Hand-over after the visit to a maker of joint modules for classroom robots. They supply one large education manufacturer, which reopens the contract every year and compares return rates between suppliers. They need a micro position servo with metal gears, complete with everything that joins it to bracket and links. Volume is 200,000 a year.

At 6 V:
- 0.38 N m at stall, enough for 3.5 kg hung 10 mm from the axis, and 0.1 N m for as long as the robot stands in a pose
- 60 degrees in 0.13 s or better, unloaded
- 90 degrees of travel each way. A control fault must not carry the arm past 105 degrees, even at full torque
- Less than 2 degrees of free play at the arm

Pupils hold the arms still, so a blocked arm must not burn anything out.

Room is 47 x 15 mm in plan, mounting ears and their fittings included, and 38 mm from the underside to the tip of the bare shaft. It is a 17 g class servo; with all its loose fittings it should weigh 21 g. The bracket has two holes 35.8 mm apart for 2 mm tapping screws, and the mounting should soften shocks from the frame.

Their own links fit the common 25-tooth servo spline, 5.9 mm across, held by an M2.5 screw. Other links are 1.4 mm wire. They hook on singly, in opposed pairs or all round, from 8 mm or less out to at least 16 mm from the axis.

The controller gives 4.8 to 6 V and a pulse of 500 to 2,500 microseconds, neutral at 1,500, on three 0.64 mm square pins at 2.54 mm pitch. The lead must be at least 220 mm long.

Use is indoors and dry, from -20 to 60 °C with storage and transport. Returned units are opened to find the fault, so they must come apart and go together again. Bought-in items should be standard types that a second source can deliver.

The designer's answer:

## What the arm asks of the motor

A 3.5 kg load at 10 mm is 0.34 N m, so the 0.38 N m stall rating governs. An N20 brush motor, 12 x 10 x 15 mm, stalls at 2.9 mN m and 1.25 A on 6 V. Bridge, shunt and lead hold it to about 1.15 A, which leaves some 2.65 mN m. With an estimated 62% through four meshes, the ratio must be at least 0.38 / (0.00265 x 0.62) = 231. Speed sets the other limit: 60 degrees in 0.13 s is 77 rpm, and the motor makes an estimated 21,200 rpm with the gears turning, so the ratio may be at most 21,200 / 77 = 275.

Three stages of 8:35 and one of 9:25 give 233. Three stages in all would need about 6.15 each, or 49 teeth on a wheel. At module 0.3 that is 15 mm across before any wall, and the whole width allowed is 15. So there are four stages.

## Four stages in 29 mm

The bracket holes fix the length. Two 6.7 mm grommets at 35.8 mm leave 29.1 mm between them, so the case is 29 mm long at the ears.

With each gear on its own axis in a row, the centres alone add up to 7.02 + 3 x 6.45 = 26.4 mm. The output wheel's radius, the motor's radius and two walls bring that to about 40 mm. Instead the gears fold back over three axes: output, a middle pin, and a second pin standing over the motor. The axes then span only 13.5 mm.

The motor stands upright. Laid across the case it needs 15 + 2 x 0.9 = 16.8 mm, which is too wide. Laid along the case it needs a right-angle gear stage.

Each wheel lies above the one before it, so every gear drops in straight. Wheels that pass over each other are 0.4 mm apart, against 0.2 mm of end play.

## Teeth from 2 N to 74 N

At stall the output mesh carries 0.38 N m / 5.16 mm = 74 N, the third wheel about 29 N and the first about 2 N. Faces grow to match: 0.6, 0.7, 1.4 and 3.75 mm. The first and second wheels are brass, the third is 42CrMo4 steel and the output wheel 7075 aluminium. The second and third pinions are the same steel hardened to 48 HRC. The first pinion turns at about 4,850 rpm under little load, so it is bronze on a hardened pin.

Module 0.3 is the finest hob available to us. Finer teeth would suit the first stages better. Eight-tooth pinions are shifted outward by half a module and their wheels inward by the same, so the centres stay at 0.3 x 43 / 2 = 6.45 mm.

Wheel and pinion are separate pieces. A hob cutting the pinion would run into the larger wheel if they were one. The pinion's teeth run on as a stub, pressed into a toothed socket in the wheel, so the joint does not rely on friction alone.

The middle pin is 1.2 mm and the second 1 mm. Taken as a simple beam, the output mesh alone bends the middle pin by 74 x 5.85 x 2.05 / 7.9 = 112 N mm, about 660 MPa. Both pins are therefore hardened dowels, pressed into the top cover at their loaded ends.

## Holding the output shaft

Full torque on a link 6.8 mm from the axis pulls 0.38 / 0.0068 = 56 N sideways, about 1 mm beyond the shaft tip. A 6 x 10 x 2.5 ball bearing sits right under the deck, and its 6 mm bore passes over the 5.9 mm spline. The shaft cannot stay that thick further down: the third wheel's rim comes within 1.62 mm of the output axis. So a 2.9 mm spindle passes that wheel and runs in an acetal bush 12 mm lower. Link pull and tooth force together put up to about 55 N on the bush, or 55 / (2.16 x 2.2) = 12 MPa.

The potentiometer sits under the bush. The spindle's flatted end is pressed 0.03 mm tight into its hollow shaft, so it reads the arm itself and sees all the play in the gears. Its shaft floats in the body and takes no gear load.

## A stop that takes full torque

The controller keeps within 90 degrees, and a steel pin in the output wheel meets a lug at 94. The force is 0.38 N m / 3.4 mm = 112 N. Lugs in the top cover would stand in the way of the bearing, which is nearly as wide as the wheel and goes in from the same side. So the pin points down and the lugs stand on the gear floor. Each has a round seat and a buttress to the side wall. The pin is 5 mm long and stands out 2.6, so it bears over roughly 1.04 x 2.2 mm with 112 / (1.04 x 2.2) = 49 MPa. Conditioned glass-filled nylon takes some 110 at room temperature, but only some 80 at 60 °C, and a pin 1 mm shorter would press with 90.

The push centres 1.5 mm below the wheel and bends the pin with 112 x 1.5 / 0.17 = 990 MPa. That is too near the limit of a coiled spring pin, so it is a solid hardened dowel.

## Case in three mouldings

A case split lengthwise would put half of each gear seat in either shell, and an overlap of 1.3 teeth leaves little for mismatch. Splitting it level, at 6.4 and 19.5 mm, keeps each seat whole. At 200,000 a year, moulding in PA6-GF30 is the natural process, and the glass stiffens the pressed seats. How much grip creep leaves them at 60 °C is not shown, and has to be tested on heat-aged cases. Walls are 0.9 mm, and outer walls draft away from the lower seam both ways. The gear seats need a 0.1 mm position zone, so mould core pins will be corrected after first shots.

A lip locates the upper seam and six tongues the lower. Dry indoor use needs no gasket. Four 1.4 x 22 screws run from the bottom into the top cover.

## Board, wires and a blocked arm

The 0.8 mm board lies at the lower seam beside the motor, between moulded ledges. It reads motor current through a shunt. After 2 s of stall it folds back to 0.4 A until the winding has cooled.

Two motor wires and three potentiometer wires lie in loops, so the board can be laid beside the case for soldering and fault finding. No wire crosses a moving joint. The three-wire lead is about 250 mm long and leaves through a soft TPE grip pinched in the bottom cover's wall. It ends in a standard servo plug.

## What comes in the bag

One nylon cross horn takes every link, singly, in opposed pairs or all round. Single, double and disc horns would add 1.6 g, and no new place to hook on but the disc's few between the arms, close to the hub. Arm holes are 1.6 mm, from 6.8 to 18.8 mm from the axis. Open ears take 4 mm high rubber grommets. An eyelet in each, with a 3.5 mm barrel, limits the squeeze to 0.5 mm.

## Building and opening it

The top cover lies on its deck. Pins, output shaft with bearing, then the third, second and first gears go in from the open side and are greased. The middle case follows with its bush, then motor, its O-ring, potentiometer, board, lead grip and bottom cover. Four screws open it again. The 4 x 1 mm O-ring lies round the motor's rear bush, and a low ring in the bottom cover squeezes it to 0.75 mm. This stops rattle as glue would, but lets the motor lift out; ribs on its flats take the torque.

## Check against the brief

- **Stall torque:** to be tested. The calculation gives 2.65 mN m x 233 x 0.62 = 0.38 N m, with no margin and on an estimated efficiency.
- **Lasting torque:** about 0.11 N m estimated at 0.4 A; to be tested hot.
- **Speed:** met by calculation, 21,200 / 233 = 91 rpm, or 0.11 s.
- **Travel and stop:** travel met, 90 degrees. The stop acts at 94, where 105 is allowed, and by calculation its seat holds full torque when hot, 49 MPa against some 80; repeated full-speed hits on its nylon seat, and full torque on it at 60 °C, are to be tested.
- **Free play:** about 1.5 degrees estimated; to be tested.
- **Blocked arm:** guarded by current; winding temperature to be tested.
- **Size:** met, 42.5 x 13.3 mm with grommets and 34.3 mm high, in a room of 47 x 15 and 38.
- **Mass:** missed for the servo alone, to be weighed for the whole. Output shaft group 1.7, other gears 2.3, motor 5, case 5.4, small parts 2.6 and the lead's wires 1.7 make 18.7 g, over its 17 g class. The kit's 2.2 brings that to 20.9 g against 21. The five wires inside the case weigh about 0.1 g and take up what is left, so solder, grease and the board's components may bring it slightly over.
- **Bracket, spline, plug and lead:** met, with ears 35.8 mm apart for 2 mm screws, 25 teeth 5.9 mm across with an M2.5 thread, three contacts at 2.54 mm, and about 250 mm of lead against 220.
- **Pulse and 4.8 V supply:** to be tested with the controller's firmware.
- **Shock mounting:** met, with a grommet and an eyelet for each ear, so neither screw has to be tightened by feel.
- **Links:** met, 6.8 to 18.8 mm where 8 to 16 is asked, in 1.6 mm holes for the 1.4 mm wire.
- **Temperature:** to be tested.
- **Opening for faults:** met for gears, motor, board and potentiometer. How often the screws can be driven again into the nylon is to be tested.
- **Standard bought parts:** met for bearing, O-ring and plug. Missed for the gear pins, 11.8 and 7 mm long, and the 1.4 x 22 case screws, which are unusual lengths. A second source for these, the 1.2 x 5 stop pin, the motor winding and the floating-shaft potentiometer is still to be shown.

In brass the output gear would weigh 4.3 g. In 7075 aluminium it weighs 4.3 x 2.8 / 8.5 = 1.4 g and still machines in one piece. Its teeth stay elastic at the lasting torque, but a stall presses their flanks to about 850 MPa, where 7075 just begins to yield. Repeated stalls may therefore bed them in, and their wear is to be tested.

## To do next

All three items hold up the release, and the model that follows has no cure for the last two yet.

1. Test the output gear's aluminium teeth for wear. If they do not last, the gear needs a harder metal, and its mass has to be worked out again.
2. Get two makers' offers each for gear pins and case screws in their present lengths, stop pin, motor winding and potentiometer. A 20 mm screw would reach only 1.5 mm into the top cover, and a 25 mm one would come out through its slope. Ask the customer whether the unusual lengths may stay; if not, the case must be redrawn for stock ones.
3. Weigh the first servos with their kit, and work out where the 1.7 g over the 17 g class can be saved.

design.py (build123d, millimetres) builds the pieces and their assembly, and ends with product, the parts list, where each made piece names the folder of its shop programs. Its other words: bodies: what moves as one, the first standing still; joins: how the copies of a body hold; joints: a tree, each at 0 in the pose drawn; couples: gears, screws, belts and cables; cables: drawn only; order: each copy with the way it comes from, and how far; show: about six seconds of the product at work; beside: lies by the product; yearly: how many are made in a year; spec: the ratings, loads, sizes and flows of such a product; drives: what moves each axis; tools: tool points with their payload; tolerances: datums, sizes and fits that matter, by piece. Part 1 of 2:

FILE: design.py
"""The servo's own frame: X along the case from the cable end, Z along the output shaft from the underside, Y across."""
from collections import namedtuple
from math import acos, atan2, cos, degrees, pi, radians, sin, tan

from build123d import *


# ---- Case
LENGTH = 29  # at the upper seam
WIDTH = 13
CORNER_R = 0.8
LOWER_SEAM, UPPER_SEAM, LOWER_DECK, RAISED_DECK = 6.4, 19.5, 27, 30
DRAFT, BOTTOM_DRAFT, SHUT_DRAFT = 0.6, 1.5, 3
WALL, RIB = 0.9, 0.8
DECK_END, NOSE_X, NOSE_R, NOSE_ANGLE, DECK_EDGE_R = 14.2, 13.8, 4.8, 70, 0.8
SLOPE_TOP, SLOPE_FOOT, LEDGE = 26.7, 27.9, 25.1
TAB_OUT, TAB_THICK, TAB_R = 6.4, 1.6, 1
TAB_WIDTH, TAB_HOLE, TAB_SLOT, TAB_PITCH = 11, 4.2, 2.8, 35.8  # open holes for the grommets
SCREW_INSET, SCREW_RECESS, RECESS_R = 1.8, 1, 1.55
COLUMN_R, SCREW_CLEAR, SCREW_PILOT, PILOT_DEPTH = 1.65, 1.55, 1.15, 4.5
TONGUE_HIGH, LIP_HIGH, LIP_DRAFT, SEAM_PLAY = 0.8, 0.7, 8, 0.03  # tongues locate the lower seam and a lip the upper
DECK_POCKETS, DECK_POCKET_R = ((12, 4.6), (12, -4.6)), 0.7
LEAD_IN = 0.3
FLOOR, LIP_WIDE = 16.9, 1  # the underside of the sunk gear floor, on which the motor's face seats
GEAR_FLOOR = FLOOR + RIB
CEILING = LOWER_DECK - WALL
SCREW_BORE_WAIST = (LOWER_SEAM + UPPER_SEAM) / 2  # where the two core pins of a screw hole meet
SCREWS = [(x, side * (WIDTH / 2 - SCREW_INSET)) for x in (SCREW_INSET, LENGTH - SCREW_INSET) for side in (1, -1)]

# ---- Gear train: (35 / 8) cubed x 25 / 9 = 233 to 1
# Each wheel lies above the one before it. Root stress at stall, thin rims included: brass and aluminium wheels 190 MPa at most (yield 310 and 500), bronze pinion 260 (400),
# steel wheel 260 (750), hardened pinions 225 and 410 (1300). At the lasting 0.11 N m all flanks stay elastic
PRESSURE_ANGLE = 20
Pinion = namedtuple("Pinion", "module teeth shift tip_d socket_d")  # its teeth run on as stubs, pressed into a toothed socket in its wheel
FINE_PINION = Pinion(0.3, 8, 0.5, 3.25, 2.6)  # the finest hob; the first stages would be module 0.2 to 0.25
COARSE_PINION = Pinion(0.4, 9, 0.5, 4.75, 3.8)
Stage = namedtuple("Stage", "pinion wheel face shift backlash")  # the backlash comes off the wheel
STAGE_1 = Stage(FINE_PINION, 35, 0.6, -0.5, 0.05)
STAGE_2 = Stage(FINE_PINION, 35, 0.7, -0.5, 0.04)
STAGE_3 = Stage(FINE_PINION, 35, 1.4, -0.5, 0.04)
STAGE_4 = Stage(COARSE_PINION, 25, 3.75, 0.1, 0.04)
# The working centre distances of the shifted teeth. Their overlap is 1.3; with seats, run-out and play all at their limits it stays over 1
FINE_CENTRES, COARSE_CENTRES = 6.45, 7.02
END_PLAY, TOOTH_CHAMFER, THRUST_NOSE, THRUST_NOSE_D = 0.2, 0.15, 0.15, 1.9
GEAR_GAP = END_PLAY + 0.2  # wheels that pass over each other stay apart at the end of their play and tolerances
STUB_TIGHT, STUB_ROOT_PLAY, BORE_CHAMFER = 0.02, 0.05, 0.1
MIDDLE_PIN_D, MIDDLE_PIN, SECOND_PIN_D, SECOND_PIN, BORE_PLAY = 1.2, 11.8, 1, 7, 0.02
PIN_TIGHT, PIN_PLAY, PIN_LEAD_IN, PIN_CHAMFER, PIN_BOSS_R = 0.01, 0.01, 0.15, 0.1, 1.4  # the pins are pressed into the top cover, and slip into the middle case
OUTPUT_X = 7.3
MIDDLE_X = OUTPUT_X + COARSE_CENTRES
MOTOR_X = MIDDLE_X + FINE_CENTRES  # the second pin stands over the motor
WHEEL_ROOM, OUTPUT_ROOM_R = 0.2, 5.7
WHEEL_1_Z = GEAR_FLOOR + WHEEL_ROOM
CUP_D, CUP_BORE, CUP_DEPTH, CUP_TOP = 5, 3.3, 1, 0.6  # the first wheel's hub covers the boss of the middle pin
PINION_1_Z = WHEEL_1_Z + CUP_DEPTH - THRUST_NOSE
BRIDGE_R, BRIDGE_ROOM_R, BRIDGE_CEILING = 2.8, 1.85, 18.95
PINION_2_Z = BRIDGE_CEILING + RIB
WHEEL_2_Z = PINION_2_Z + THRUST_NOSE
WHEEL_3_Z = WHEEL_2_Z + STAGE_2.face + GEAR_GAP
OUTPUT_Z = WHEEL_3_Z + STAGE_3.face + GEAR_GAP
PINION_2_TOP, PINION_3_TOP = OUTPUT_Z, OUTPUT_Z + STAGE_4.face - 0.1
DECK_CEILING = OUTPUT_Z + STAGE_4.face + WHEEL_ROOM
PIN_END_ROOM = 0.15  # under the foot of each gear pin, so that the seam closes first
MIDDLE_PIN_Z, SECOND_PIN_Z = RAISED_DECK - RIB - MIDDLE_PIN, BRIDGE_CEILING + PIN_LEAD_IN - PIN_CHAMFER + PIN_END_ROOM
MIDDLE_SEAT_END = MIDDLE_PIN_Z - PIN_END_ROOM
MOTOR_PINION_LONG, MOTOR_PINION_BORE = 1, 0.985

# ---- Output shaft. Mates with standard 25T servo horns: 25 V teeth, 5.9 across
SPLINE_TEETH, SPLINE_D, SPLINE_ROOT_D = 25, 5.9, 5.35
SPLINE_APEX_D, SPLINE_VALLEY_D = 5.98, 5.28  # where its straight flanks would meet
SPLINE_TOP, SPLINE_LONG, SPLINE_CHAMFER, NECK_D = 34.3, 3.4, 0.4, 4.9
COLLAR_D, SHAFT_HOLE = 6.8, 6.3
HORN_THREAD, HORN_PITCH, THREAD_DEPTH, TAP_DRILL_DEPTH = 2.5, 0.45, 5, 6.5  # M2.5
BEARING_BORE, BEARING_D, BEARING_WIDE, BEARING_RING = 6, 10, 2.5, 0.6  # MR106
BEARING_TIGHT, BEARING_RELIEF = 0.03, 0.1
BEARING_Z = RAISED_DECK - RIB - BEARING_WIDE
SPINDLE_D, SPINDLE_ROOT_R, SPINDLE_HOLE, OUTPUT_PLAY = 2.9, 0.2, 2.4, 0.1  # the spindle passes the wheels to the lower bush, 12 under the ball bearing
BUSH_D, BUSH_BORE, BUSH_HIGH, BUSH_SEAT, BUSH_TIGHT, BUSH_PLAY = 4, 2.2, 2.5, 1.8, 0.03, 0.04  # its gated end stands out of the seat
BUSH_Z = FLOOR - BUSH_HIGH
KEY_D, KEY_FLAT, KEY_DEPTH, KEY_TIGHT = 2, 1.5, 2.4, 0.03  # the spindle's flatted end is pressed into the potentiometer's acetal shaft
TRAVEL, STOP_ANGLE = 90, 94  # the controller keeps within the first, and the stop pin meets its lugs at the second
STOP_PIN_D, STOP_PIN_LONG, STOP_PIN_OUT, STOP_PIN_R, LUG_LONG, LUG_Y = 1.2, 5, 2.6, 3.4, 3.6, (2.4, 5.5)
LUG_SEAT_ANGLE, BUTTRESS_LONG, BUTTRESS_Y = 60, 4, 4.4  # a lug's seat wraps the pin by this to each side, and runs on into its buttress

# ---- Motor (N20) and potentiometer
MOTOR_D, MOTOR_FLATS, MOTOR_LONG = 12, 10, 15
MOTOR_BUSH_D, MOTOR_BUSH_HIGH, MOTOR_SHAFT_D, MOTOR_SHAFT_OUT = 4, 0.7, 1, 1.8
ROTOR_D, ROTOR_LONG, MOTOR_TAG_Y, MOTOR_TAG_LONG = 7, 8, 3.6, 0.8
POCKET_PLAY, CRADLE_DEPTH, MOTOR_RIB_PITCH = 0.03, 7, 4
MOTOR_RING_BORE, MOTOR_RING_D, MOTOR_RING_HIGH = 4.1, 6.1, 0.75  # an O-ring 4 x 1, drawn as squeezed, holds the motor on its seat
BACKING_D, BACKING_BORE, BACKING_TOP = 6, 4.4, FLOOR - MOTOR_LONG - MOTOR_RING_HIGH  # a low ring of the bottom cover backs the O-ring
POT_SIDE, POT_HIGH, POT_FACE = 8, 3.2, BUSH_Z - OUTPUT_PLAY
POT_SHAFT_D, POT_SHAFT_LONG, POT_FLOAT = 3.2, 2.7, 0.1  # its hollow shaft floats in the body, so that it takes no gear load
POT_RIB_PITCH, POT_LEDGE, POT_CRUSH, POT_NOTCH = 3, 0.9, 0.05, 0.5  # four ribs wedge it, each by the crush at its seating face, and one of them keys it by its notch
HOOK_THICK, HOOK_WIDE, HOOK_BARB, HOOK_LEAD, HOOK_WINDOW = 0.85, 2.6, 0.35, 0.9, 0.75  # two snap hooks hold it on its seat; they bend by 1.2 %
HOOK_Z = POT_FACE - POT_HIGH - POCKET_PLAY
POT_TAG_PITCH, POT_TAG_Y, POT_TAG_LONG = 2, 2.4, 1.4

# ---- Control board
BOARD_THICK, BOARD_HALF, BOARD_START, BOARD_END, BOARD_MOTOR_GAP = 0.8, 5.6, 1.9, 15.8, 0.4
BOARD_CORNER, BOARD_CORNER_R = (2.2, 5.1), 2.25  # cut away round the screw columns
BOARD_Z = LOWER_SEAM - BOARD_THICK
LEDGE_XS, LEDGE_Y, BOARD_PLAY = (5.8, 12), 5.05, 0.15
TONGUE_END, TONGUE_Y = SCREW_INSET + COLUMN_R + SEAM_PLAY + RIB / 2, 4.85
TONGUE_XS = (TONGUE_END, BOARD_END + BOARD_PLAY + RIB / 2, LENGTH - TONGUE_END)
LEAD_PAD_X, LEAD_PAD_PITCH = 3.5, 1.4
MOTOR_HOLE_X, MOTOR_HOLE_D, POT_HOLE_D = 13.8, 0.7, 0.5
POT_HOLE_X, POT_HOLE_Y, POT_HOLE_PITCH = 9.3, -4.4, 1.6
MOTOR_HOLES = [(MOTOR_HOLE_X, side * MOTOR_TAG_Y) for side in (1, -1)]
POT_HOLES = [(POT_HOLE_X + k * POT_HOLE_PITCH, POT_HOLE_Y) for k in (-1, 0, 1)]

# ---- Lead, strain relief and plug
WIRE_D, WIRE_PITCH, LEAD_Z = 1.1, 1.12, 5.05
RELIEF_NECK_HIGH, RELIEF_COLLAR_HIGH, RELIEF_COLLAR_END, RELIEF_NOSE_END = 2.7, 3.9, -1.3, -3
RELIEF_NECK_WIDE, RELIEF_COLLAR_WIDE, RELIEF_GROOVE = 4.8, 5.7, (-0.2, 0.9)
RELIEF_SQUEEZE = 0.4  # the case pinches the neck by this, and the neck the wires
PLUG_LONG, PLUG_WIDE, PLUG_NOSE_WIDE, PLUG_GRIP = 14.1, 7.9, 7.4, 5.4
PLUG_THICK, PLUG_PITCH = 2.6, 2.54  # JR servo plug, for 0.64 square pins at 2.54
CONTACT_SIDE, CONTACT_START, CONTACT_LONG = 1.6, 2, 11.1

# ---- Kit
HUB_D, HORN_SCREW_HOLE, ARM_TIP_R = 8.4, 2.9, 2.2
LINK_HOLE, LINK_FIRST, LINK_PITCH, LINK_COUNT = 1.6, 6.8, 3, 5
HORN_THICK, HUB_HIGH, SOCKET_DEPTH, HEAD_SEAT_D, HEAD_SEAT_DEPTH = 1.6, 5, 3.2, 5, 0.6
SOCKET_TIGHT, SOCKET_TIP_D, HORN_DRAFT = 0.03, 5.42, 1  # conditioned, a horn grips on its flanks and goes on with a thumb's force
GROMMET_D, GROMMET_BORE = 6.7, 3
GROMMET_HIGH = 4
EYELET_FLANGE, EYELET_BORE = 5, 2.4
EYELET_BARREL = GROMMET_HIGH - 0.5  # the mounting screw squeezes the grommet before it seats on the eyelet
MOUNT_D, MOUNT_PITCH, MOUNT_LONG, MOUNT_POINT, MOUNT_FLANGE = 2, 0.9, 11.6, 1.8, 5
HORN_SCREW_HEAD, HORN_SCREW_HEAD_HIGH, HORN_SCREW_LONG = 4.3, 1.7, 5
CASE_SCREW_HEAD, CASE_SCREW_HEAD_HIGH = 2.5, 0.8
CASE_SCREW_D, CASE_SCREW_LONG, CASE_SCREW_THREAD = 1.4, 22, 6

UP = (Align.CENTER, Align.CENTER, Align.MIN)
DOWN = (Align.CENTER, Align.CENTER, Align.MAX)


# ---- Sketches that several pieces share
def level(z, way=1):
    """A level sketch plane that faces up (1) or down (-1)."""
    return Plane(origin=(0, 0, z), x_dir=(1, 0, 0), z_dir=(0, 0, way))


def polar(r, angle):
    return r * cos(radians(angle)), r * sin(radians(angle))


def flare(z):
    """How far the case wall at height z stands outside the upper seam; it is widest at the lower seam."""
    return (UPPER_SEAM - max(z, LOWER_SEAM)) * tan(radians(DRAFT)) - max(LOWER_SEAM - z, 0) * tan(radians(BOTTOM_DRAFT))


def drafted(sketch, amount, angle=DRAFT):
    """Each face of a sketch, extruded the way it faces with draft on all its sides."""
    prisms = []
    for face in sketch.faces():
        base = Plane(face)
        with BuildPart() as prism:
            extrude(face, amount)
            draft(prism.faces().filter_by(base, reverse=True), base, angle)
        prisms.append(prism.part)
    return prisms


def circles(builder, d):
    return builder.edges().filter_by(GeomType.CIRCLE).filter_by(lambda edge: abs(2 * edge.radius - d) < 1e-3)


def corner_blocks(plane, radius):
    """The four case corners, each out to a radius round its screw."""
    reach = 3
    with BuildSketch(plane) as blocks:
        with Locations(*[(x + (reach if x > LENGTH / 2 else -reach) / 2, y + (reach if y > 0 else -reach) / 2) for x, y in SCREWS]):
            RectangleRounded(2 * radius + reach, 2 * radius + reach, radius)
    return blocks.sketch


def case_plan(plane, inset=0, column_r=0):
    """The outline of the case on a level plane, inset from its wall, less the screw columns."""
    grow = flare(plane.origin.Z) - inset
    with BuildSketch(plane) as plan:
        with Locations((LENGTH / 2, 0)):
            RectangleRounded(LENGTH + 2 * grow, WIDTH + 2 * grow, max(CORNER_R + grow, 0.3))
        if column_r:
            add(corner_blocks(Plane.XY, column_r), mode=Mode.SUBTRACT)
    return plan.sketch


def wall_ribs(plane, xs, inner_y, thick=RIB, outer_y=WIDTH / 2 - 0.3):
    """Ribs on both long walls, from inner_y out into the wall."""
    with BuildSketch(plane) as ribs:
        with Locations(*[(x, side * (inner_y + outer_y) / 2) for x in xs for side in (1, -1)]):
            Rectangle(thick, outer_y - inner_y)
    return ribs.sketch


def tip_d(stage):
    return stage.pinion.module * (stage.wheel + 2 + 2 * stage.shift)


def root_d(module, teeth, shift):
    return module * (teeth - 2.5 + 2 * shift)


def toothed(z, module, teeth, shift, outer_d, thinner=0, root_play=0):
    """Involute teeth at height z, one of them on +X. Each flank is an arc through three points of the involute."""
    alpha, pitch_r = radians(PRESSURE_ANGLE), module * teeth / 2
    base_r, tip_r, root_r = pitch_r * cos(alpha), outer_d / 2, (root_d(module, teeth, shift) + root_play) / 2
    thick = module * (pi / 2 + 2 * shift * tan(alpha)) - thinner

    def half(r):
        roll = acos(min(base_r / r, 1))
        return degrees(thick / (2 * pitch_r) + tan(alpha) - alpha - tan(roll) + roll)

    start_r, step = max(base_r, root_r), 360 / teeth
    with BuildLine() as tooth:
        for side in (-1, 1):
            ThreePointArc(*[polar(r, side * half(r)) for r in (start_r, (start_r + tip_r) / 2, tip_r)])
            if start_r > root_r:
                Line(*[polar(r, side * half(r)) for r in (root_r, start_r)])
        CenterArc((0, 0), tip_r, -half(tip_r), 2 * half(tip_r))
        CenterArc((0, 0), root_r, half(root_r), step - 2 * half(root_r))
    with BuildSketch(level(z)) as outline:
        make_face([edge.rotate(Axis.Z, k * step) for k in range(teeth) for edge in tooth.edges()])
    return outline.sketch


def wheel_teeth(stage, z=0):
    return toothed(z, stage.pinion.module, stage.wheel, stage.shift, tip_d(stage), stage.backlash)


def stub_socket(pinion, z=0):
    """The toothed hole in a wheel that takes its pinion's stub teeth."""
    return toothed(z, pinion.module, pinion.teeth, pinion.shift, pinion.socket_d, root_play=STUB_ROOT_PLAY)


def serration(z, inner_d, tight=0):
    """The 25T serration at height z: straight flanks that run down to the circle inner_d."""
    with BuildSketch(level(z)) as outline:
        Polygon(*[polar(((SPLINE_VALLEY_D, SPLINE_APEX_D)[k % 2] - tight) / 2, k * 180 / SPLINE_TEETH) for k in range(2 * SPLINE_TEETH)], align=None)
        Circle(inner_d / 2)
    return outline.sketch


def lathe_profile(points):
    """A closed half section from (diameter, z) points."""
    with BuildSketch(Plane.XZ) as section:
        Polygon(*[(d / 2, z) for d, z in points], align=None)
    return section.sketch


def pin_hole(x, d, mouth, end):
    """The half section of a blind hole for a gear pin, with a lead-in."""
    way = 1 if end > mouth else -1
    return Pos(x, 0) * lathe_profile([(0, mouth), (d + 2 * PIN_LEAD_IN, mouth), (d, mouth + way * PIN_LEAD_IN), (d, end), (0, end)])


def upright(x, y=0):
    return Axis((x, y, 0), (0, 0, 1))


def cross_recess(plane, across):
    with BuildSketch(plane) as cross:
        Rectangle(across, across / 4)
        Rectangle(across / 4, across)
    return cross.sketch


# ---- Case
def make_top_cover():
    with BuildPart() as cover:
        add(drafted(case_plan(level(UPPER_SEAM)), RAISED_DECK - UPPER_SEAM))
        # Step down to the lower deck, leaving the raised deck and its round nose
        nose_x, nose_y = polar(NOSE_R, NOSE_ANGLE)
        edge = WIDTH / 2 + 0.3
        with BuildSketch(level(RAISED_DECK, -1), mode=Mode.PRIVATE) as step:
            with BuildLine():
                Polyline((NOSE_X + nose_x, nose_y), (DECK_END - 0.2, edge), (LENGTH + 1, edge), (LENGTH + 1, -edge), (DECK_END - 0.2, -edge), (NOSE_X + nose_x, -nose_y))
                ThreePointArc((NOSE_X + nose_x, -nose_y), (NOSE_X + NOSE_R, 0), (NOSE_X + nose_x, nose_y))
            make_face()
        add(drafted(step.sketch, RAISED_DECK - LOWER_DECK), mode=Mode.SUBTRACT)
        fillet(cover.faces().sort_by(Axis.Z)[-1].edges(), DECK_EDGE_R)
        # Slope and ledge at the motor end
        with BuildSketch(Plane.XZ):
            Polygon((SLOPE_TOP, LOWER_DECK), (SLOPE_FOOT, LEDGE), (LENGTH - 0.4, LEDGE - 0.1), (LENGTH + 0.2, LEDGE - 0.7), (LENGTH + 0.2, LOWER_DECK), align=None)
        extrude(amount=WIDTH, both=True, mode=Mode.SUBTRACT)
        # Mounting tabs
        with BuildSketch(level(UPPER_SEAM), mode=Mode.PRIVATE) as tabs:
            with Locations((LENGTH / 2, 0)):
                RectangleRounded(LENGTH + 2 * TAB_OUT, TAB_WIDTH, TAB_R)
        add(drafted(tabs.sketch, TAB_THICK, 1))
        with BuildSketch(level(UPPER_SEAM + TAB_THICK, -1), mode=Mode.PRIVATE) as holes:
            for side in (1, -1):
                with Locations((LENGTH / 2 + side * TAB_PITCH / 2, 0)):
                    Circle(TAB_HOLE / 2)
                    with Locations((side * TAB_HOLE / 2, 0)):
                        Rectangle(TAB_HOLE, TAB_SLOT)
        add(drafted(holes.sketch, TAB_THICK, 1), mode=Mode.SUBTRACT)
        # Gear chamber, whose roof is higher under the raised deck and follows the slope
        with BuildSketch(level(DECK_CEILING, -1), mode=Mode.PRIVATE) as lower_roof:
            with Locations((DECK_END - WALL, 0)):
                Rectangle(LENGTH, WIDTH, align=(Align.MIN, Align.CENTER))
            with Locations((NOSE_X, 0)):
                Circle(NOSE_R - WALL, mode=Mode.SUBTRACT)
        with BuildPart(mode=Mode.SUBTRACT):
            add(drafted(case_plan(level(UPPER_SEAM), WALL, PIN_BOSS_R), DECK_CEILING - UPPER_SEAM))
            add(drafted(lower_roof.sketch, DECK_CEILING - CEILING), mode=Mode.SUBTRACT)
            with BuildSketch(Plane.XZ):
                Polygon((SLOPE_TOP - WALL / 2 - 0.1, CEILING), (SLOPE_FOOT - WALL / 2 - 0.1, LEDGE - WALL), (LENGTH, LEDGE - WALL - 0.2), (LENGTH, CEILING), align=None)
            extrude(amount=WIDTH, both=True, mode=Mode.SUBTRACT)
        # Room for the output gear's teeth in the side walls
        with BuildSketch(level(UPPER_SEAM), mode=Mode.PRIVATE) as room, Locations((OUTPUT_X, 0)):
            Circle(OUTPUT_ROOM_R)
        add(drafted(room.sketch, DECK_CEILING - UPPER_SEAM), mode=Mode.SUBTRACT)
        # Bearing seat; its shoulder touches the outer ring only
        seat_d, shoulder, relief_d = BEARING_D - BEARING_TIGHT, BEARING_Z + BEARING_WIDE, BEARING_D - 2 * BEARING_RING
        seat = [(0, DECK_CEILING), (seat_d + LEAD_IN, DECK_CEILING), (seat_d, DECK_CEILING + LEAD_IN), (seat_d, shoulder), (relief_d, shoulder), (relief_d, shoulder + BEARING_RELIEF),
                (SHAFT_HOLE, shoulder + BEARING_RELIEF), (SHAFT_HOLE, RAISED_DECK), (0, RAISED_DECK)]
        revolve(Pos(OUTPUT_X, 0) * lathe_profile(seat), upright(OUTPUT_X), mode=Mode.SUBTRACT)
        # Pockets that keep the raised deck's walls even, and leave the middle pin a boss with a rib
        with BuildSketch(level(DECK_CEILING), mode=Mode.PRIVATE) as pockets:
            with Locations((NOSE_X, 0)):
                Circle(NOSE_R - WALL - 0.05)
                Rectangle(WIDTH, WIDTH, align=(Align.MIN, Align.CENTER), mode=Mode.INTERSECT)
                Rectangle(WIDTH, RIB, mode=Mode.SUBTRACT)
            with Locations((MIDDLE_X, 0)):
                Circle(PIN_BOSS_R + 0.1, mode=Mode.SUBTRACT)
            with Locations(*DECK_POCKETS):
                Circle(DECK_POCKET_R)
        add(drafted(pockets.sketch, RAISED_DECK - WALL - DECK_CEILING, 1), mode=Mode.SUBTRACT)
        # The gear pins are pressed in at their loaded ends: a thrust pad for the middle pin, a ribbed boss for the second
        middle_mouth, second_mouth = PINION_3_TOP + END_PLAY, PINION_2_TOP + END_PLAY
        with Locations((MIDDLE_X, 0, middle_mouth)):
            Cylinder(PIN_BOSS_R, DECK_CEILING - middle_mouth, align=UP)
        with Locations((MOTOR_X, 0, second_mouth)):
            Cone(PIN_BOSS_R - 0.05, PIN_BOSS_R, CEILING - second_mouth, align=UP)
        with BuildSketch(level(CEILING, -1), mode=Mode.PRIVATE) as brace, Locations((MOTOR_X, 0)):
            Rectangle(RIB, WIDTH - WALL)
        add(drafted(brace.sketch, CEILING - second_mouth - GEAR_GAP))
        for x, d, mouth, end in ((MIDDLE_X, MIDDLE_PIN_D, middle_mouth, MIDDLE_PIN_Z + MIDDLE_PIN), (MOTOR_X, SECOND_PIN_D, second_mouth, SECOND_PIN_Z + SECOND_PIN)):
            revolve(pin_hole(x, d - PIN_TIGHT, mouth, end), upright(x), mode=Mode.SUBTRACT)
        # Pilot holes for the case screws
        with Locations(level(UPPER_SEAM, -1)), Locations(*SCREWS):
            CounterSinkHole(SCREW_PILOT / 2, SCREW_CLEAR / 2, PILOT_DEPTH, 60)
    return cover.part


def screw_bore_half(way):
    """The upper (1) or lower (-1) half of the middle case's four screw holes, which are narrowest half way."""
    high = UPPER_SEAM - SCREW_BORE_WAIST
    with BuildPart() as halves:
        with Locations(level(SCREW_BORE_WAIST, way)), Locations(*SCREWS):
            Cone(SCREW_CLEAR / 2, SCREW_CLEAR / 2 + high * tan(radians(DRAFT)), high, align=UP)
    return halves.part


def pinion_room():
    """The pilot for the motor's bush and the room under the bridge; its open side is the window through which the motor pinion meets the first wheel."""
    pilot_d = MOTOR_BUSH_D + 0.02
    section = [(0, FLOOR), (pilot_d + 0.2, FLOOR), (pilot_d, FLOOR + 0.1), (pilot_d, GEAR_FLOOR), (2 * BRIDGE_ROOM_R, BRIDGE_CEILING), (0, BRIDGE_CEILING)]
    with BuildPart() as room:
        revolve(Pos(MOTOR_X, 0) * lathe_profile(section), upright(MOTOR_X))
    return room.part


def hook_windows():
    """Above each barb of the potentiometer's hooks, the room that reaches up through the gear floor."""
    inside, taper = POT_SIDE / 2 + POCKET_PLAY, tan(radians(SHUT_DRAFT))
    with BuildPart() as windows:
        for side in (1, -1):
            for z, deep, lean in ((GEAR_FLOOR, HOOK_WINDOW, (GEAR_FLOOR - HOOK_Z) * tan(radians(DRAFT))), (HOOK_Z, HOOK_BARB, 0)):
                with BuildSketch(level(z)), Locations((OUTPUT_X + side * (inside + lean - deep / 2), 0)):
                    Rectangle(deep, HOOK_WIDE + 2 * (z - FLOOR) * taper)
            loft()
    return windows.part


def pot_hooks():
    """Two arms that hang from the gear floor, each with a barb and its lead-in."""
    inside, long = POT_SIDE / 2 + POCKET_PLAY, FLOOR - HOOK_Z
    lean, tip = long * tan(radians(DRAFT)), HOOK_Z - HOOK_LEAD
    section = [(inside + lean, FLOOR), (inside, HOOK_Z), (inside - HOOK_BARB, HOOK_Z), (inside - HOOK_BARB + 0.01, HOOK_Z - 0.15), (inside + 0.05, tip),
               (inside + HOOK_THICK - lean / 4, tip), (inside + HOOK_THICK + lean, FLOOR)]
    with BuildSketch(level(FLOOR, -1)) as width, Locations((OUTPUT_X, 0)):
        Rectangle(WIDTH, HOOK_WIDE)
    with BuildPart() as hooks:
        with BuildSketch(Plane.XZ):
            for side in (1, -1):
                Polygon(*[(OUTPUT_X + side * x, z) for x, z in section][::side], align=None)
        extrude(amount=HOOK_WIDE, both=True)
        add(drafted(width.sketch, FLOOR - tip, SHUT_DRAFT), mode=Mode.INTERSECT)
    return hooks.part


def make_middle_case():
    wheel_r = tip_d(STAGE_1) / 2 + WHEEL_ROOM
    cradle_r, rib_end = MOTOR_D / 2 + POCKET_PLAY, HOOK_Z + 2 * LEAD_IN
    pot_grip = POT_SIDE / 2 - POT_CRUSH - (FLOOR - POT_FACE) * tan(radians(DRAFT))  # at the ribs' roots, from which their draft runs
    rib_xs = (OUTPUT_X - POT_RIB_PITCH / 2, OUTPUT_X + POT_RIB_PITCH / 2)
    with BuildPart() as case:
        add(drafted(case_plan(level(LOWER_SEAM)), UPPER_SEAM - LOWER_SEAM))
        # Room for motor and board
        add(drafted(case_plan(level(LOWER_SEAM), WALL, COLUMN_R), FLOOR - LOWER_SEAM), mode=Mode.SUBTRACT)
        # Ribs: four are ledges for the board; six run on as tongues into the bottom cover, and four of these stop the board endwise
        under = level(FLOOR, -1)
        add(drafted(wall_ribs(under, LEDGE_XS, LEDGE_Y - 0.15, RIB + 0.1), FLOOR - LOWER_SEAM))
        add(drafted(wall_ribs(under, TONGUE_XS[1:2], TONGUE_Y - 0.15, RIB + 0.3), FLOOR - LOWER_SEAM))
        add(drafted(wall_ribs(under, (TONGUE_XS[0] - 0.1, TONGUE_XS[2] + 0.1), TONGUE_Y - 0.12, RIB + 0.45), FLOOR - LOWER_SEAM))
        add(drafted(wall_ribs(level(LOWER_SEAM, -1), TONGUE_XS, TONGUE_Y, outer_y=WIDTH / 2 + flare(LOWER_SEAM) - WALL - SEAM_PLAY), TONGUE_HIGH, SHUT_DRAFT))
        # Cradle for the motor: a curved wall, two end ribs and four side ribs
        with BuildSketch(under, mode=Mode.PRIVATE) as cradle:
            with Locations((MOTOR_X, 0)):
                Circle(cradle_r + WALL)
                Circle(cradle_r, mode=Mode.SUBTRACT)
            Rectangle(2 * TONGUE_XS[1], WIDTH - WALL, mode=Mode.INTERSECT)
        add(drafted(cradle.sketch, CRADLE_DEPTH))
        with BuildSketch(under, mode=Mode.PRIVATE) as end_ribs:
            with Locations((LENGTH - 0.3, 0)), GridLocations(0, MOTOR_RIB_PITCH - 1, 1, 2):
                Rectangle(LENGTH - MOTOR_X - 2, RIB, align=(Align.MAX, Align.CENTER))
            with Locations((MOTOR_X, 0)):
                Circle(cradle_r, mode=Mode.SUBTRACT)
        add(drafted(end_ribs.sketch, CRADLE_DEPTH))
        add(drafted(wall_ribs(under, (MOTOR_X - MOTOR_RIB_PITCH / 2, MOTOR_X + MOTOR_RIB_PITCH / 2), MOTOR_FLATS / 2 + POCKET_PLAY), CRADLE_DEPTH))
        # A collar holds the lower bush. Four stepped ribs seat, wedge and key the potentiometer, and two hooks hold it
        with Locations((OUTPUT_X, 0, FLOOR)):
            Cone(BUSH_D / 2 + RIB - 0.03, BUSH_D / 2 + RIB, BUSH_SEAT, align=DOWN)
        add(drafted(wall_ribs(under, rib_xs, POT_SIDE / 2 - POT_LEDGE, RIB + 0.1), FLOOR - POT_FACE))
        with BuildSketch(under, mode=Mode.PRIVATE) as pot_ribs:
            add(wall_ribs(Plane.XY, rib_xs, pot_grip))
            with Locations((rib_xs[1], pot_grip - POT_NOTCH)):
                Rectangle(RIB, 2 * POT_NOTCH, align=(Align.CENTER, Align.MIN))
        add(drafted(pot_ribs.sketch, FLOOR - rib_end))
        rib_tips = case.edges().filter_by(Axis.X).filter_by_position(Axis.Z, rib_end - 0.01, rib_end + 0.01)
        chamfer(rib_tips.filter_by_position(Axis.Y, -POT_SIDE / 2, POT_SIDE / 2), LEAD_IN)
        add(pot_hooks())
        # The sunk gear floor, and round its ends the lip that locates the top cover
        with BuildSketch(mode=Mode.PRIVATE) as tray:
            with Locations((LENGTH / 2, 0)):
                Rectangle(LENGTH - 2 * (WALL + LIP_WIDE), WIDTH - 2 * (WALL + LIP_WIDE))
            with Locations(((MIDDLE_X + MOTOR_X) / 2, 0)):
                Rectangle(FINE_CENTRES + wheel_r, 2 * wheel_r)
                SlotCenterToCenter(FINE_CENTRES, 2 * wheel_r)
            add(corner_blocks(Plane.XY, COLUMN_R), mode=Mode.SUBTRACT)
        with BuildSketch(level(UPPER_SEAM, -1), mode=Mode.PRIVATE) as sunk:
            add(tray.sketch)
        add(drafted(sunk.sketch, UPPER_SEAM - GEAR_FLOOR), mode=Mode.SUBTRACT)
        with BuildSketch(level(UPPER_SEAM), mode=Mode.PRIVATE) as lip:
            add(Pos(0, 0, -UPPER_SEAM) * case_plan(level(UPPER_SEAM), WALL + SEAM_PLAY, COLUMN_R))
            add(tray.sketch, mode=Mode.SUBTRACT)
        add(drafted(lip.sketch, LIP_HIGH, LIP_DRAFT))
        add(hook_windows(), mode=Mode.SUBTRACT)
        # Two lugs with round seats stop the output gear's pin; a buttress outside the pin's path ties each to the side wall
        stop_x, stop_y = polar(STOP_PIN_R, 180 - STOP_ANGLE)
        rim_x, rim_y = polar(STOP_PIN_D / 2, LUG_SEAT_ANGLE)
        face_x, blend = OUTPUT_X + stop_x + rim_x, (BUTTRESS_Y - stop_y - rim_y) * tan(radians(LUG_SEAT_ANGLE))
        buttress = [(face_x, stop_y + rim_y), (face_x, LUG_Y[1]), (face_x - BUTTRESS_LONG, LUG_Y[1]), (face_x - BUTTRESS_LONG, BUTTRESS_Y), (face_x - blend, BUTTRESS_Y)]
        with BuildSketch(level(GEAR_FLOOR), mode=Mode.PRIVATE) as lugs:
            add(wall_ribs(Plane.XY, [face_x + LUG_LONG / 2], LUG_Y[0], LUG_LONG, LUG_Y[1]))
            for side in (1, -1):
                Polygon(*[(x, side * y) for x, y in buttress][::side], align=None)
            with Locations((OUTPUT_X + stop_x, stop_y), (OUTPUT_X + stop_x, -stop_y)):
                Circle(STOP_PIN_D / 2, mode=Mode.SUBTRACT)
            with Locations((MIDDLE_X, 0)):
                Circle(wheel_r, mode=Mode.SUBTRACT)
        add(drafted(lugs.sketch, OUTPUT_Z - LEAD_IN - GEAR_FLOOR))
        # Seat for the lower bush; above it the floor backs the spindle's shoulder when a horn is pushed on
        seat_d, mouth = BUSH_D - BUSH_TIGHT, FLOOR - BUSH_SEAT
        seat = [(0, mouth), (seat_d + LEAD_IN, mouth), (seat_d, mouth + LEAD_IN), (seat_d, FLOOR), (SPINDLE_HOLE, FLOOR), (SPINDLE_HOLE, GEAR_FLOOR - BORE_CHAMFER),
                (SPINDLE_HOLE + 2 * BORE_CHAMFER, GEAR_FLOOR), (0, GEAR_FLOOR)]
        revolve(Pos(OUTPUT_X, 0) * lathe_profile(seat), upright(OUTPUT_X), mode=Mode.SUBTRACT)
        # Bridge over the motor pinion. It stands clear of the first wheel, and its fork takes the foot of the second pin on the sides to which the teeth push it
        with BuildSketch(level(GEAR_FLOOR), mode=Mode.PRIVATE) as bridge:
            with Locations((MOTOR_X, 0)):
                Circle(BRIDGE_R)
            with Locations((MIDDLE_X, 0)):
                Circle(wheel_r, mode=Mode.SUBTRACT)
        add(drafted(bridge.sketch, PINION_2_Z - GEAR_FLOOR, 1))
        add(pinion_room(), mode=Mode.SUBTRACT)
        with BuildPart(mode=Mode.SUBTRACT) as fork:
            with BuildSketch(level(BRIDGE_CEILING)), Locations((MOTOR_X - PIN_BOSS_R / 2, 0)):
                SlotCenterToCenter(PIN_BOSS_R, SECOND_PIN_D + PIN_PLAY)
            extrude(amount=RIB)
            chamfer(fork.edges().group_by(Axis.Z)[0], PIN_LEAD_IN)  # a ledge under the pin's chamfer
        with Locations((MOTOR_X, 0, PINION_2_Z)):
            Cone(SECOND_PIN_D / 2 - PIN_LEAD_IN, SECOND_PIN_D / 2 + PIN_LEAD_IN, 2 * PIN_LEAD_IN, align=DOWN, mode=Mode.SUBTRACT)
        # Boss and seat for the foot of the middle pin
        with Locations((MIDDLE_X, 0, GEAR_FLOOR)):
            Cone(PIN_BOSS_R + 0.05, PIN_BOSS_R, PINION_1_Z - GEAR_FLOOR, align=UP)
        revolve(pin_hole(MIDDLE_X, MIDDLE_PIN_D + PIN_PLAY, PINION_1_Z, MIDDLE_SEAT_END), upright(MIDDLE_X), mode=Mode.SUBTRACT)
        add([screw_bore_half(1), screw_bore_half(-1)], mode=Mode.SUBTRACT)
    return case.part


def cable_notch(x):
    """The notch for the strain relief, on a plane across the case at x."""
    half = RELIEF_NECK_WIDE / 2
    wider = half + RELIEF_NECK_HIGH * tan(radians(SHUT_DRAFT))
    with BuildSketch(Plane.YZ.offset(x)) as notch:
        Polygon((-half, LOWER_SEAM - RELIEF_NECK_HIGH), (half, LOWER_SEAM - RELIEF_NECK_HIGH), (wider, LOWER_SEAM), (-wider, LOWER_SEAM), align=None)
    return notch.sketch


def make_bottom_cover():
    rim, pad_top = level(LOWER_SEAM, -1), SCREW_RECESS + RIB
    with BuildPart() as cover:
        add(drafted(case_plan(rim), LOWER_SEAM, BOTTOM_DRAFT))
        # Room, with pads over the screw recesses
        add(drafted(case_plan(rim, WALL, COLUMN_R), LOWER_SEAM - pad_top, BOTTOM_DRAFT), mode=Mode.SUBTRACT)
        add(drafted(case_plan(level(pad_top, -1), WALL, RECESS_R + WALL), pad_top - WALL, BOTTOM_DRAFT), mode=Mode.SUBTRACT)
        # Ledges under the board
        add(drafted(wall_ribs(level(WALL), LEDGE_XS, LEDGE_Y - 0.1), BOARD_Z - BOARD_PLAY - WALL))
        # Ring that backs the motor
        with BuildSketch(level(WALL), mode=Mode.PRIVATE) as backing, Locations((MOTOR_X, 0)):
            Circle(BACKING_D / 2)
            Circle(BACKING_BORE / 2, mode=Mode.SUBTRACT)
        add(drafted(backing.sketch, BACKING_TOP - WALL, BOTTOM_DRAFT))
        extrude(cable_notch(-1), 2 + WALL, mode=Mode.SUBTRACT)
        # Open corner recesses and holes for the screws
        add(drafted(corner_blocks(level(0), RECESS_R), SCREW_RECESS, BOTTOM_DRAFT), mode=Mode.SUBTRACT)
        with Locations(*[(x, y, SCREW_RECESS) for x, y in SCREWS]):
            Cone(SCREW_CLEAR / 2, SCREW_CLEAR / 2 + 0.05, LOWER_SEAM - SCREW_RECESS, align=UP, mode=Mode.SUBTRACT)
    return cover.part


def lead_slot(x):
    with BuildSketch(Plane.YZ.offset(x)) as slot:
        SlotCenterToCenter(2 * WIRE_PITCH, WIRE_D)
    return slot.sketch


def make_strain_relief():
    outside, inside = RELIEF_GROOVE
    with BuildPart() as relief:
        with BuildSketch(Plane.YZ.offset(RELIEF_COLLAR_END), Plane.YZ.offset(inside)):
            RectangleRounded(RELIEF_COLLAR_WIDE, RELIEF_COLLAR_HIGH, 0.5)
        extrude(amount=RIB)
        with BuildSketch(Plane.YZ.offset(RELIEF_COLLAR_END)):
            RectangleRounded(RELIEF_COLLAR_WIDE, RELIEF_COLLAR_HIGH, 0.5)
        extrude(amount=outside - RELIEF_COLLAR_END)
        with BuildSketch(Plane.YZ.offset(outside)):
            RectangleRounded(RELIEF_NECK_WIDE, RELIEF_NECK_HIGH + RELIEF_SQUEEZE, 0.3)
        extrude(amount=inside - outside)
        with BuildSketch(Plane((RELIEF_COLLAR_END, 0, 0), (0, 1, 0), (-1, 0, 0)), mode=Mode.PRIVATE) as nose:
            RectangleRounded(RELIEF_NECK_WIDE + 0.2, RELIEF_NECK_HIGH + 0.2, 0.6)
        add(drafted(nose.sketch, RELIEF_COLLAR_END - RELIEF_NOSE_END, 5))
        extrude(lead_slot(RELIEF_NOSE_END), inside + RIB - RELIEF_NOSE_END, mode=Mode.SUBTRACT)
    return relief.part


# ---- Gears
def pinion_blank(pinion, bore, long, stub=0, nose=0):
    """The turned outline of a pinion as (diameter, z) points from z = 0 up: a stub for its wheel below, and a thrust nose at each end."""
    edge, stub_d, mouth = TOOTH_CHAMFER, pinion.socket_d + STUB_TIGHT, bore + 2 * BORE_CHAMFER
    start = [(stub_d - edge, nose), (stub_d, nose + edge), (stub_d, nose + stub), (pinion.tip_d, nose + stub)] if stub else [(pinion.tip_d - 2 * edge, 0), (pinion.tip_d, edge)]
    outside = [*start, (pinion.tip_d, long - nose - edge), (pinion.tip_d - 2 * edge, long - nose)]
    if nose:
        outside = [(THRUST_NOSE_D, 0), (THRUST_NOSE_D, nose), *outside, (THRUST_NOSE_D, long - nose), (THRUST_NOSE_D, long)]
    return [(mouth, 0), *outside, (mouth, long), (bore, long - BORE_CHAMFER), (bore, BORE_CHAMFER)]


MOTOR_BLANK = pinion_blank(FINE_PINION, MOTOR_PINION_BORE, MOTOR_PINION_LONG)
FIRST_BLANK = pinion_blank(FINE_PINION, MIDDLE_PIN_D + BORE_PLAY, WHEEL_3_Z - PINION_1_Z, CUP_TOP, THRUST_NOSE)
SECOND_BLANK = pinion_blank(FINE_PINION, SECOND_PIN_D + BORE_PLAY, PINION_2_TOP - PINION_2_Z, STAGE_2.face, THRUST_NOSE)
THIRD_BLANK = pinion_blank(COARSE_PINION, MIDDLE_PIN_D + BORE_PLAY, PINION_3_TOP - WHEEL_3_Z, STAGE_3.face)


def hobbed_pinion(pinion, blank):
    with BuildPart() as gear:
        revolve(lathe_profile(blank), Axis.Z)
        extrude(toothed(0, pinion.module, pinion.teeth, pinion.shift, pinion.tip_d + 0.04), max(z for _, z in blank), mode=Mode.INTERSECT)
    return gear.part


def make_motor_pinion():
    return hobbed_pinion(FINE_PINION, MOTOR_BLANK)


def make_first_pinion():
    return hobbed_pinion(FINE_PINION, FIRST_BLANK)


def make_second_pinion():
    return hobbed_pinion(FINE_PINION, SECOND_BLANK)


def make_third_pinion():
    return hobbed_pinion(COARSE_PINION, THIRD_BLANK)


def make_first_wheel():
    with BuildPart() as wheel:
        extrude(wheel_teeth(STAGE_1), STAGE_1.face)
        Cylinder(CUP_D / 2, CUP_DEPTH + CUP_TOP, align=UP)
        chamfer(wheel.edges().group_by(Axis.Z)[-1], TOOTH_CHAMFER)
        Cylinder(CUP_BORE / 2, CUP_DEPTH, align=UP, mode=Mode.SUBTRACT)
        extrude(stub_socket(FINE_PINION, CUP_DEPTH), CUP_TOP, mode=Mode.SUBTRACT)
    return wheel.part


def flat_wheel(stage, pinion):
    with BuildPart() as wheel:
        extrude(wheel_teeth(stage), stage.face)
        extrude(stub_socket(pinion), stage.face, mode=Mode.SUBTRACT)
    return wheel.part


def make_second_wheel():
    return flat_wheel(STAGE_2, FINE_PINION)


def make_third_wheel():
    return flat_wheel(STAGE_3, COARSE_PINION)


# Heights on the output gear, from the foot of its spindle
OUTPUT_FOOT = POT_FACE - KEY_DEPTH
KEY_LONG = BUSH_Z - OUTPUT_FOOT
PIVOT_START, PIVOT_END = KEY_LONG + TOOTH_CHAMFER, GEAR_FLOOR + OUTPUT_PLAY - OUTPUT_FOOT
WHEEL_START = OUTPUT_Z - OUTPUT_FOOT
WHEEL_END = WHEEL_START + STAGE_4.face
STOP_HOLE_DEPTH = STOP_PIN_LONG - STOP_PIN_OUT + 0.1
JOURNAL_START = BEARING_Z - OUTPUT_FOOT
JOURNAL_END = JOURNAL_START + BEARING_WIDE + LEAD_IN
OUTPUT_LONG = SPLINE_TOP - OUTPUT_FOOT
SPLINE_START = OUTPUT_LONG - SPLINE_LONG
JOURNAL_D, PIVOT_D = BEARING_BORE + 0.005, BUSH_BORE - BUSH_PLAY  # the journal is k5
SPINDLE = [(KEY_D - LEAD_IN, 0), (KEY_D, LEAD_IN), (KEY_D, KEY_LONG), (PIVOT_D, PIVOT_START), (PIVOT_D, PIVOT_END), (SPINDLE_D, PIVOT_END), (SPINDLE_D, WHEEL_START)]


def make_output_gear():
    with BuildPart() as gear:
        extrude(wheel_teeth(STAGE_4, WHEEL_START), STAGE_4.face)
        # Spindle with the pivot for the lower bush and the flat for the potentiometer
        revolve(lathe_profile([(0, 0), *SPINDLE, (0, WHEEL_START)]), Axis.Z)
        fillet(circles(gear, SPINDLE_D).sort_by(Axis.Z)[-1], SPINDLE_ROOT_R)
        with Locations((KEY_FLAT - KEY_D / 2, 0)):
            Box(KEY_D, KEY_D, KEY_LONG, align=(Align.MIN, Align.CENTER, Align.MIN), mode=Mode.SUBTRACT)
        # Collar and journal for the bearing, neck
        revolve(lathe_profile([(0, WHEEL_END), (COLLAR_D, WHEEL_END), (COLLAR_D, JOURNAL_START), (JOURNAL_D, JOURNAL_START), (JOURNAL_D, JOURNAL_END - LEAD_IN),
                               (JOURNAL_D - LEAD_IN, JOURNAL_END), (NECK_D, JOURNAL_END), (NECK_D, SPLINE_START), (0, SPLINE_START)]), Axis.Z)
        with BuildPart():  # the spline, chamfered at its end and coned down to the neck
            revolve(lathe_profile([(0, SPLINE_START), (NECK_D, SPLINE_START), (SPLINE_D, SPLINE_START + (SPLINE_D - NECK_D) / 2), (SPLINE_D, OUTPUT_LONG - SPLINE_CHAMFER),
                                   (SPLINE_D - 2 * SPLINE_CHAMFER, OUTPUT_LONG), (0, OUTPUT_LONG)]), Axis.Z)
            extrude(serration(SPLINE_START, SPLINE_ROOT_D), SPLINE_LONG, mode=Mode.INTERSECT)
        # M2.5 for the horn screw
        tap_drill, thread_end, drill_end = HORN_THREAD - HORN_PITCH, OUTPUT_LONG - THREAD_DEPTH, OUTPUT_LONG - TAP_DRILL_DEPTH
        revolve(lathe_profile([(0, drill_end - 0.3 * tap_drill), (tap_drill, drill_end), (tap_drill, thread_end), (HORN_THREAD, thread_end), (HORN_THREAD, OUTPUT_LONG - 0.15),
                               (HORN_THREAD + 0.3, OUTPUT_LONG), (0, OUTPUT_LONG)]), Axis.Z, mode=Mode.SUBTRACT)
        # Hole for the stop pin, beside teeth that never mesh
        with Locations((-STOP_PIN_R, 0, WHEEL_START)):
            Cylinder((STOP_PIN_D - PIN_TIGHT / 2) / 2, STOP_HOLE_DEPTH, align=UP, mode=Mode.SUBTRACT)
    return gear.part


def make_lower_bush():
    """It is pressed into the collar under the gear floor, and shut in by the potentiometer."""
    with BuildPart() as bush:
        Cylinder(BUSH_D / 2, BUSH_HIGH, align=UP)
        Cylinder(BUSH_BORE / 2, BUSH_HIGH, align=UP, mode=Mode.SUBTRACT)
        chamfer(bush.edges().filter_by(GeomType.CIRCLE), TOOTH_CHAMFER)
    return bush.part

def board_outline():
    with BuildSketch() as outline:
        with Locations((BOARD_START, 0)):
            Rectangle(BOARD_END - BOARD_START, 2 * BOARD_HALF, align=(Align.MIN, Align.CENTER))
        with Locations(*[(BOARD_CORNER[0], side * BOARD_CORNER[1]) for side in (1, -1)]):
            Circle(BOARD_CORNER_R, mode=Mode.SUBTRACT)
        with Locations((MOTOR_X, 0)):
            Circle(MOTOR_D / 2 + BOARD_MOTOR_GAP, mode=Mode.SUBTRACT)
    return outline.sketch


def make_control_board():
    with BuildPart() as board:
        extrude(board_outline(), BOARD_THICK)
        with Locations(*MOTOR_HOLES):
            Hole(MOTOR_HOLE_D / 2)
        with Locations(*POT_HOLES):
            Hole(POT_HOLE_D / 2)
    return board.part


# ---- Horns: the outer face on z = 0, the socket upward
def arm_plate(arms):
    reach = LINK_FIRST + (LINK_COUNT - 1) * LINK_PITCH
    normal = degrees(acos((HUB_D / 2 - ARM_TIP_R) / reach))
    (x0, y0), (x1, y1) = polar(HUB_D / 2, normal), polar(ARM_TIP_R, normal)
    with BuildSketch(level(HORN_THICK, -1)) as plate:
        Circle(HUB_D / 2)
        with PolarLocations(0, arms):
            Polygon((x0, -y0), (reach + x1, -y1), (reach + x1, y1), (x0, y0), align=None)
        with PolarLocations(reach, arms):
            Circle(ARM_TIP_R)
    return plate.sketch


def horn(plate, holes):
    with BuildPart() as body:
        add(drafted(plate, HORN_THICK, HORN_DRAFT))
        with BuildSketch(level(HORN_THICK), mode=Mode.PRIVATE) as hub:
            Circle(HUB_D / 2)
        add(drafted(hub.sketch, HUB_HIGH - HORN_THICK, HORN_DRAFT))
        # 25T socket with a lead-in
        extrude(serration(HUB_HIGH - SOCKET_DEPTH, SOCKET_TIP_D, SOCKET_TIGHT), SOCKET_DEPTH, mode=Mode.SUBTRACT)
        with Locations((0, 0, HUB_HIGH)):
            Cone(SOCKET_TIP_D / 2 - 0.1, SOCKET_TIP_D / 2 + LEAD_IN - 0.1, LEAD_IN, align=DOWN, mode=Mode.SUBTRACT)
        with Locations(level(0, -1)):
            CounterBoreHole(HORN_SCREW_HOLE / 2, HEAD_SEAT_D / 2, HEAD_SEAT_DEPTH)
            with Locations(*holes):
                Hole(LINK_HOLE / 2, HORN_THICK)
    return body.part


def arm_horn(arms):
    return horn(arm_plate(arms), [polar(LINK_FIRST + k * LINK_PITCH, 360 / arms * arm) for arm in range(arms) for k in range(LINK_COUNT)])


def make_cross_horn():
    return arm_horn(4)


# ---- Bought parts
def make_motor_can():
    """The front face lies on z = 0."""
    with BuildPart() as can:
        with BuildSketch():
            Circle(MOTOR_D / 2)
            Rectangle(MOTOR_D + 1, MOTOR_FLATS, mode=Mode.INTERSECT)
        extrude(amount=-MOTOR_LONG)
        fillet(can.edges().group_by(Axis.Z)[-1], 0.4)
        Cylinder(MOTOR_BUSH_D / 2, MOTOR_BUSH_HIGH, align=UP)
        chamfer(can.edges().group_by(Axis.Z)[-1], 0.1)
        with Locations((0, 0, -MOTOR_LONG)):
            Cylinder(MOTOR_BUSH_D / 2, MOTOR_BUSH_HIGH, align=DOWN)
            with GridLocations(0, 2 * MOTOR_TAG_Y, 1, 2):
                Box(1.4, 0.25, MOTOR_TAG_LONG, align=DOWN)  # solder tags
        with Locations((0, 0, -1)):
            Cylinder(ROTOR_D / 2 + 0.25, MOTOR_LONG - 2.5, align=DOWN, mode=Mode.SUBTRACT)  # between the magnets
        with Locations((0, 0, MOTOR_BUSH_HIGH)):
            Hole(MOTOR_SHAFT_D / 2 + 0.02, MOTOR_LONG + 0.6)
    return can.part


def make_motor_rotor():
    with BuildPart() as rotor:
        with Locations((0, 0, MOTOR_SHAFT_OUT)):
            Cylinder(MOTOR_SHAFT_D / 2, MOTOR_LONG + MOTOR_SHAFT_OUT - 0.2, align=DOWN)
        chamfer(rotor.edges().group_by(Axis.Z)[-1], 0.1)
        with Locations((0, 0, -1.1)):
            Cylinder(1.1, MOTOR_LONG - 2.7, align=DOWN)  # spacer and commutator
        with Locations((0, 0, -2)):
            Cylinder(ROTOR_D / 2, ROTOR_LONG, align=DOWN)  # wound armature
    return rotor.part


def make_potentiometer_body():
    """The face that seats lies on z = 0."""
    with BuildPart() as body:
        with BuildSketch():
            RectangleRounded(POT_SIDE, POT_SIDE, 1)
        extrude(amount=-POT_HIGH)
        chamfer(body.edges().group_by(Axis.Z)[-1], LEAD_IN)
        with Locations((POT_RIB_PITCH / 2, -POT_SIDE / 2, 0)):
            Box(RIB, 2 * POT_NOTCH, POT_HIGH, align=DOWN, mode=Mode.SUBTRACT)  # key notch
        with Locations((0, POT_TAG_Y, -POT_HIGH)), GridLocations(POT_TAG_PITCH, 0, 3, 1):
            Box(0.9, 0.25, POT_TAG_LONG, align=DOWN)  # solder tags
        Hole(POT_SHAFT_D / 2 + POT_FLOAT, POT_SHAFT_LONG + POT_FLOAT)
        with Locations((0, 0, -1)):
            Cylinder(2.9, 1.2, align=DOWN, mode=Mode.SUBTRACT)  # room for the wiper
    return body.part


def make_potentiometer_shaft():
    """A hollow shaft with a D hole, flush with the body's face."""
    with BuildPart() as shaft:
        Cylinder(POT_SHAFT_D / 2, POT_SHAFT_LONG, align=DOWN)
        with Locations((0, 0, -1.1)):
            Cylinder(2.7, 1, align=DOWN)  # wiper disc
        with BuildSketch():
            Circle((KEY_D - KEY_TIGHT) / 2)
            with Locations((KEY_FLAT - KEY_D / 2 - KEY_TIGHT / 2, 0)):
                Rectangle(KEY_D, KEY_D, align=(Align.MIN, Align.CENTER), mode=Mode.SUBTRACT)
        extrude(amount=-POT_SHAFT_LONG, mode=Mode.SUBTRACT)
        chamfer(shaft.faces().sort_by(Axis.Z)[-1].inner_wires()[0].edges(), LEAD_IN)
    return shaft.part


def ring(bore, outside, high):
    with BuildPart() as part:
        Cylinder(outside / 2, high, align=UP)
        Hole(bore / 2)
        chamfer(part.edges().filter_by(GeomType.CIRCLE), 0.1)
    return part.part


def make_bearing_inner_ring():
    return ring(BEARING_BORE, BEARING_BORE + 2 * BEARING_RING, BEARING_WIDE)


def make_bearing_outer_ring():
    """With the balls and their cage."""
    return ring(BEARING_BORE + 2 * BEARING_RING + 0.1, BEARING_D, BEARING_WIDE)


def make_motor_ring():
    """An O-ring, as squeezed between the motor and the bottom cover."""
    return ring(MOTOR_RING_BORE, MOTOR_RING_D, MOTOR_RING_HIGH)


def pin(d, long):
    with BuildPart() as part:
        Cylinder(d / 2, long, align=UP)
        chamfer(part.edges().filter_by(GeomType.CIRCLE), PIN_CHAMFER)
    return part.part


def make_middle_pin():
    return pin(MIDDLE_PIN_D, MIDDLE_PIN)


def make_second_pin():
    return pin(SECOND_PIN_D, SECOND_PIN)


def make_stop_pin():
    return pin(STOP_PIN_D, STOP_PIN_LONG)


def pan_head_screw(d, long, head_d, head_high):
    with BuildPart() as screw:
        Cylinder(head_d / 2, head_high, align=UP)
        fillet(screw.edges().group_by(Axis.Z)[-1], 0.55 * head_high)
        Cylinder(d / 2, long, align=DOWN)
        chamfer(screw.edges().group_by(Axis.Z)[0], d / 7)
        extrude(cross_recess(level(head_high, -1), 0.5 * head_d), 0.6 * head_high, mode=Mode.SUBTRACT)
    return screw.part


def make_case_screw():
    return pan_head_screw(CASE_SCREW_D, CASE_SCREW_LONG, CASE_SCREW_HEAD, CASE_SCREW_HEAD_HIGH)


def make_horn_screw():
    return pan_head_screw(HORN_THREAD, HORN_SCREW_LONG, HORN_SCREW_HEAD, HORN_SCREW_HEAD_HIGH)


def make_mounting_screw():
    flange_thick, dome_d, head_high = 0.5, 3.8, 1.3
    with BuildPart() as screw:
        Cylinder(dome_d / 2, head_high, align=UP)
        fillet(screw.edges().group_by(Axis.Z)[-1], 1.1)
        revolve(lathe_profile([(0, -MOUNT_LONG), (0.2, -MOUNT_LONG), (MOUNT_D, MOUNT_POINT - MOUNT_LONG), (MOUNT_D, 0), (MOUNT_FLANGE, 0), (MOUNT_FLANGE, 0.3), (dome_d, flange_thick), (0, flange_thick)]), Axis.Z)
        extrude(cross_recess(level(head_high, -1), 2), 1, mode=Mode.SUBTRACT)
    return screw.part


def make_grommet():
    flange = (GROMMET_HIGH - TAB_THICK) / 2
    with BuildPart() as grommet:
        with Locations((0, 0, 0), (0, 0, GROMMET_HIGH - flange)):
            Cylinder(GROMMET_D / 2, flange, align=UP)
        fillet(grommet.edges().filter_by(GeomType.CIRCLE), 0.5)
        Cylinder(TAB_HOLE / 2, GROMMET_HIGH, align=UP)
        Cylinder(GROMMET_BORE / 2, GROMMET_HIGH, align=UP, mode=Mode.SUBTRACT)
        fillet(circles(grommet, GROMMET_BORE), 0.3)
    return grommet.part


def make_eyelet():
    wall = (GROMMET_BORE - EYELET_BORE) / 2
    with BuildPart() as eyelet:
        Cylinder(EYELET_FLANGE / 2, wall, align=UP)
        Cylinder(GROMMET_BORE / 2, EYELET_BARREL + wall, align=UP)
        fillet(circles(eyelet, GROMMET_BORE).sort_by(Axis.Z)[0], wall)
        Hole(EYELET_BORE / 2)
        fillet(circles(eyelet, EYELET_BORE).sort_by(Axis.Z)[0], 2 * wall)
    return eyelet.part


def make_plug_housing():
    """The wires enter at x = 0 and the nose points to -x; the latches lie underneath."""
    with BuildPart() as housing:
        with Locations((0, 0, 0.1)):
            Box(PLUG_LONG, PLUG_NOSE_WIDE, PLUG_THICK - 0.35, align=(Align.MAX, Align.CENTER, Align.MIN))
        chamfer(housing.edges().filter_by(Axis.X).group_by(Axis.Z)[0], 0.4)  # the key
        chamfer(housing.edges().filter_by(Axis.Z).group_by(Axis.X)[0], 0.2)
        Box(PLUG_GRIP, PLUG_WIDE, PLUG_THICK, align=(Align.MAX, Align.CENTER, Align.MIN))
        with Locations((0, 0, PLUG_THICK / 2)):
            Box(0.8, PLUG_WIDE - 1, PLUG_THICK, mode=Mode.SUBTRACT)  # between the two ears
            with GridLocations(0, PLUG_PITCH, 1, 3):
                Box(2 * (CONTACT_START + CONTACT_LONG), CONTACT_SIDE, CONTACT_SIDE, mode=Mode.SUBTRACT)
                Box(2 * PLUG_LONG, 0.9, 0.9, mode=Mode.SUBTRACT)
        with Locations((-PLUG_GRIP - 2.5, 0, 0)), GridLocations(0, PLUG_PITCH, 1, 3):
            Box(2, CONTACT_SIDE - 0.2, PLUG_THICK, mode=Mode.SUBTRACT)  # latch windows
    return housing.part
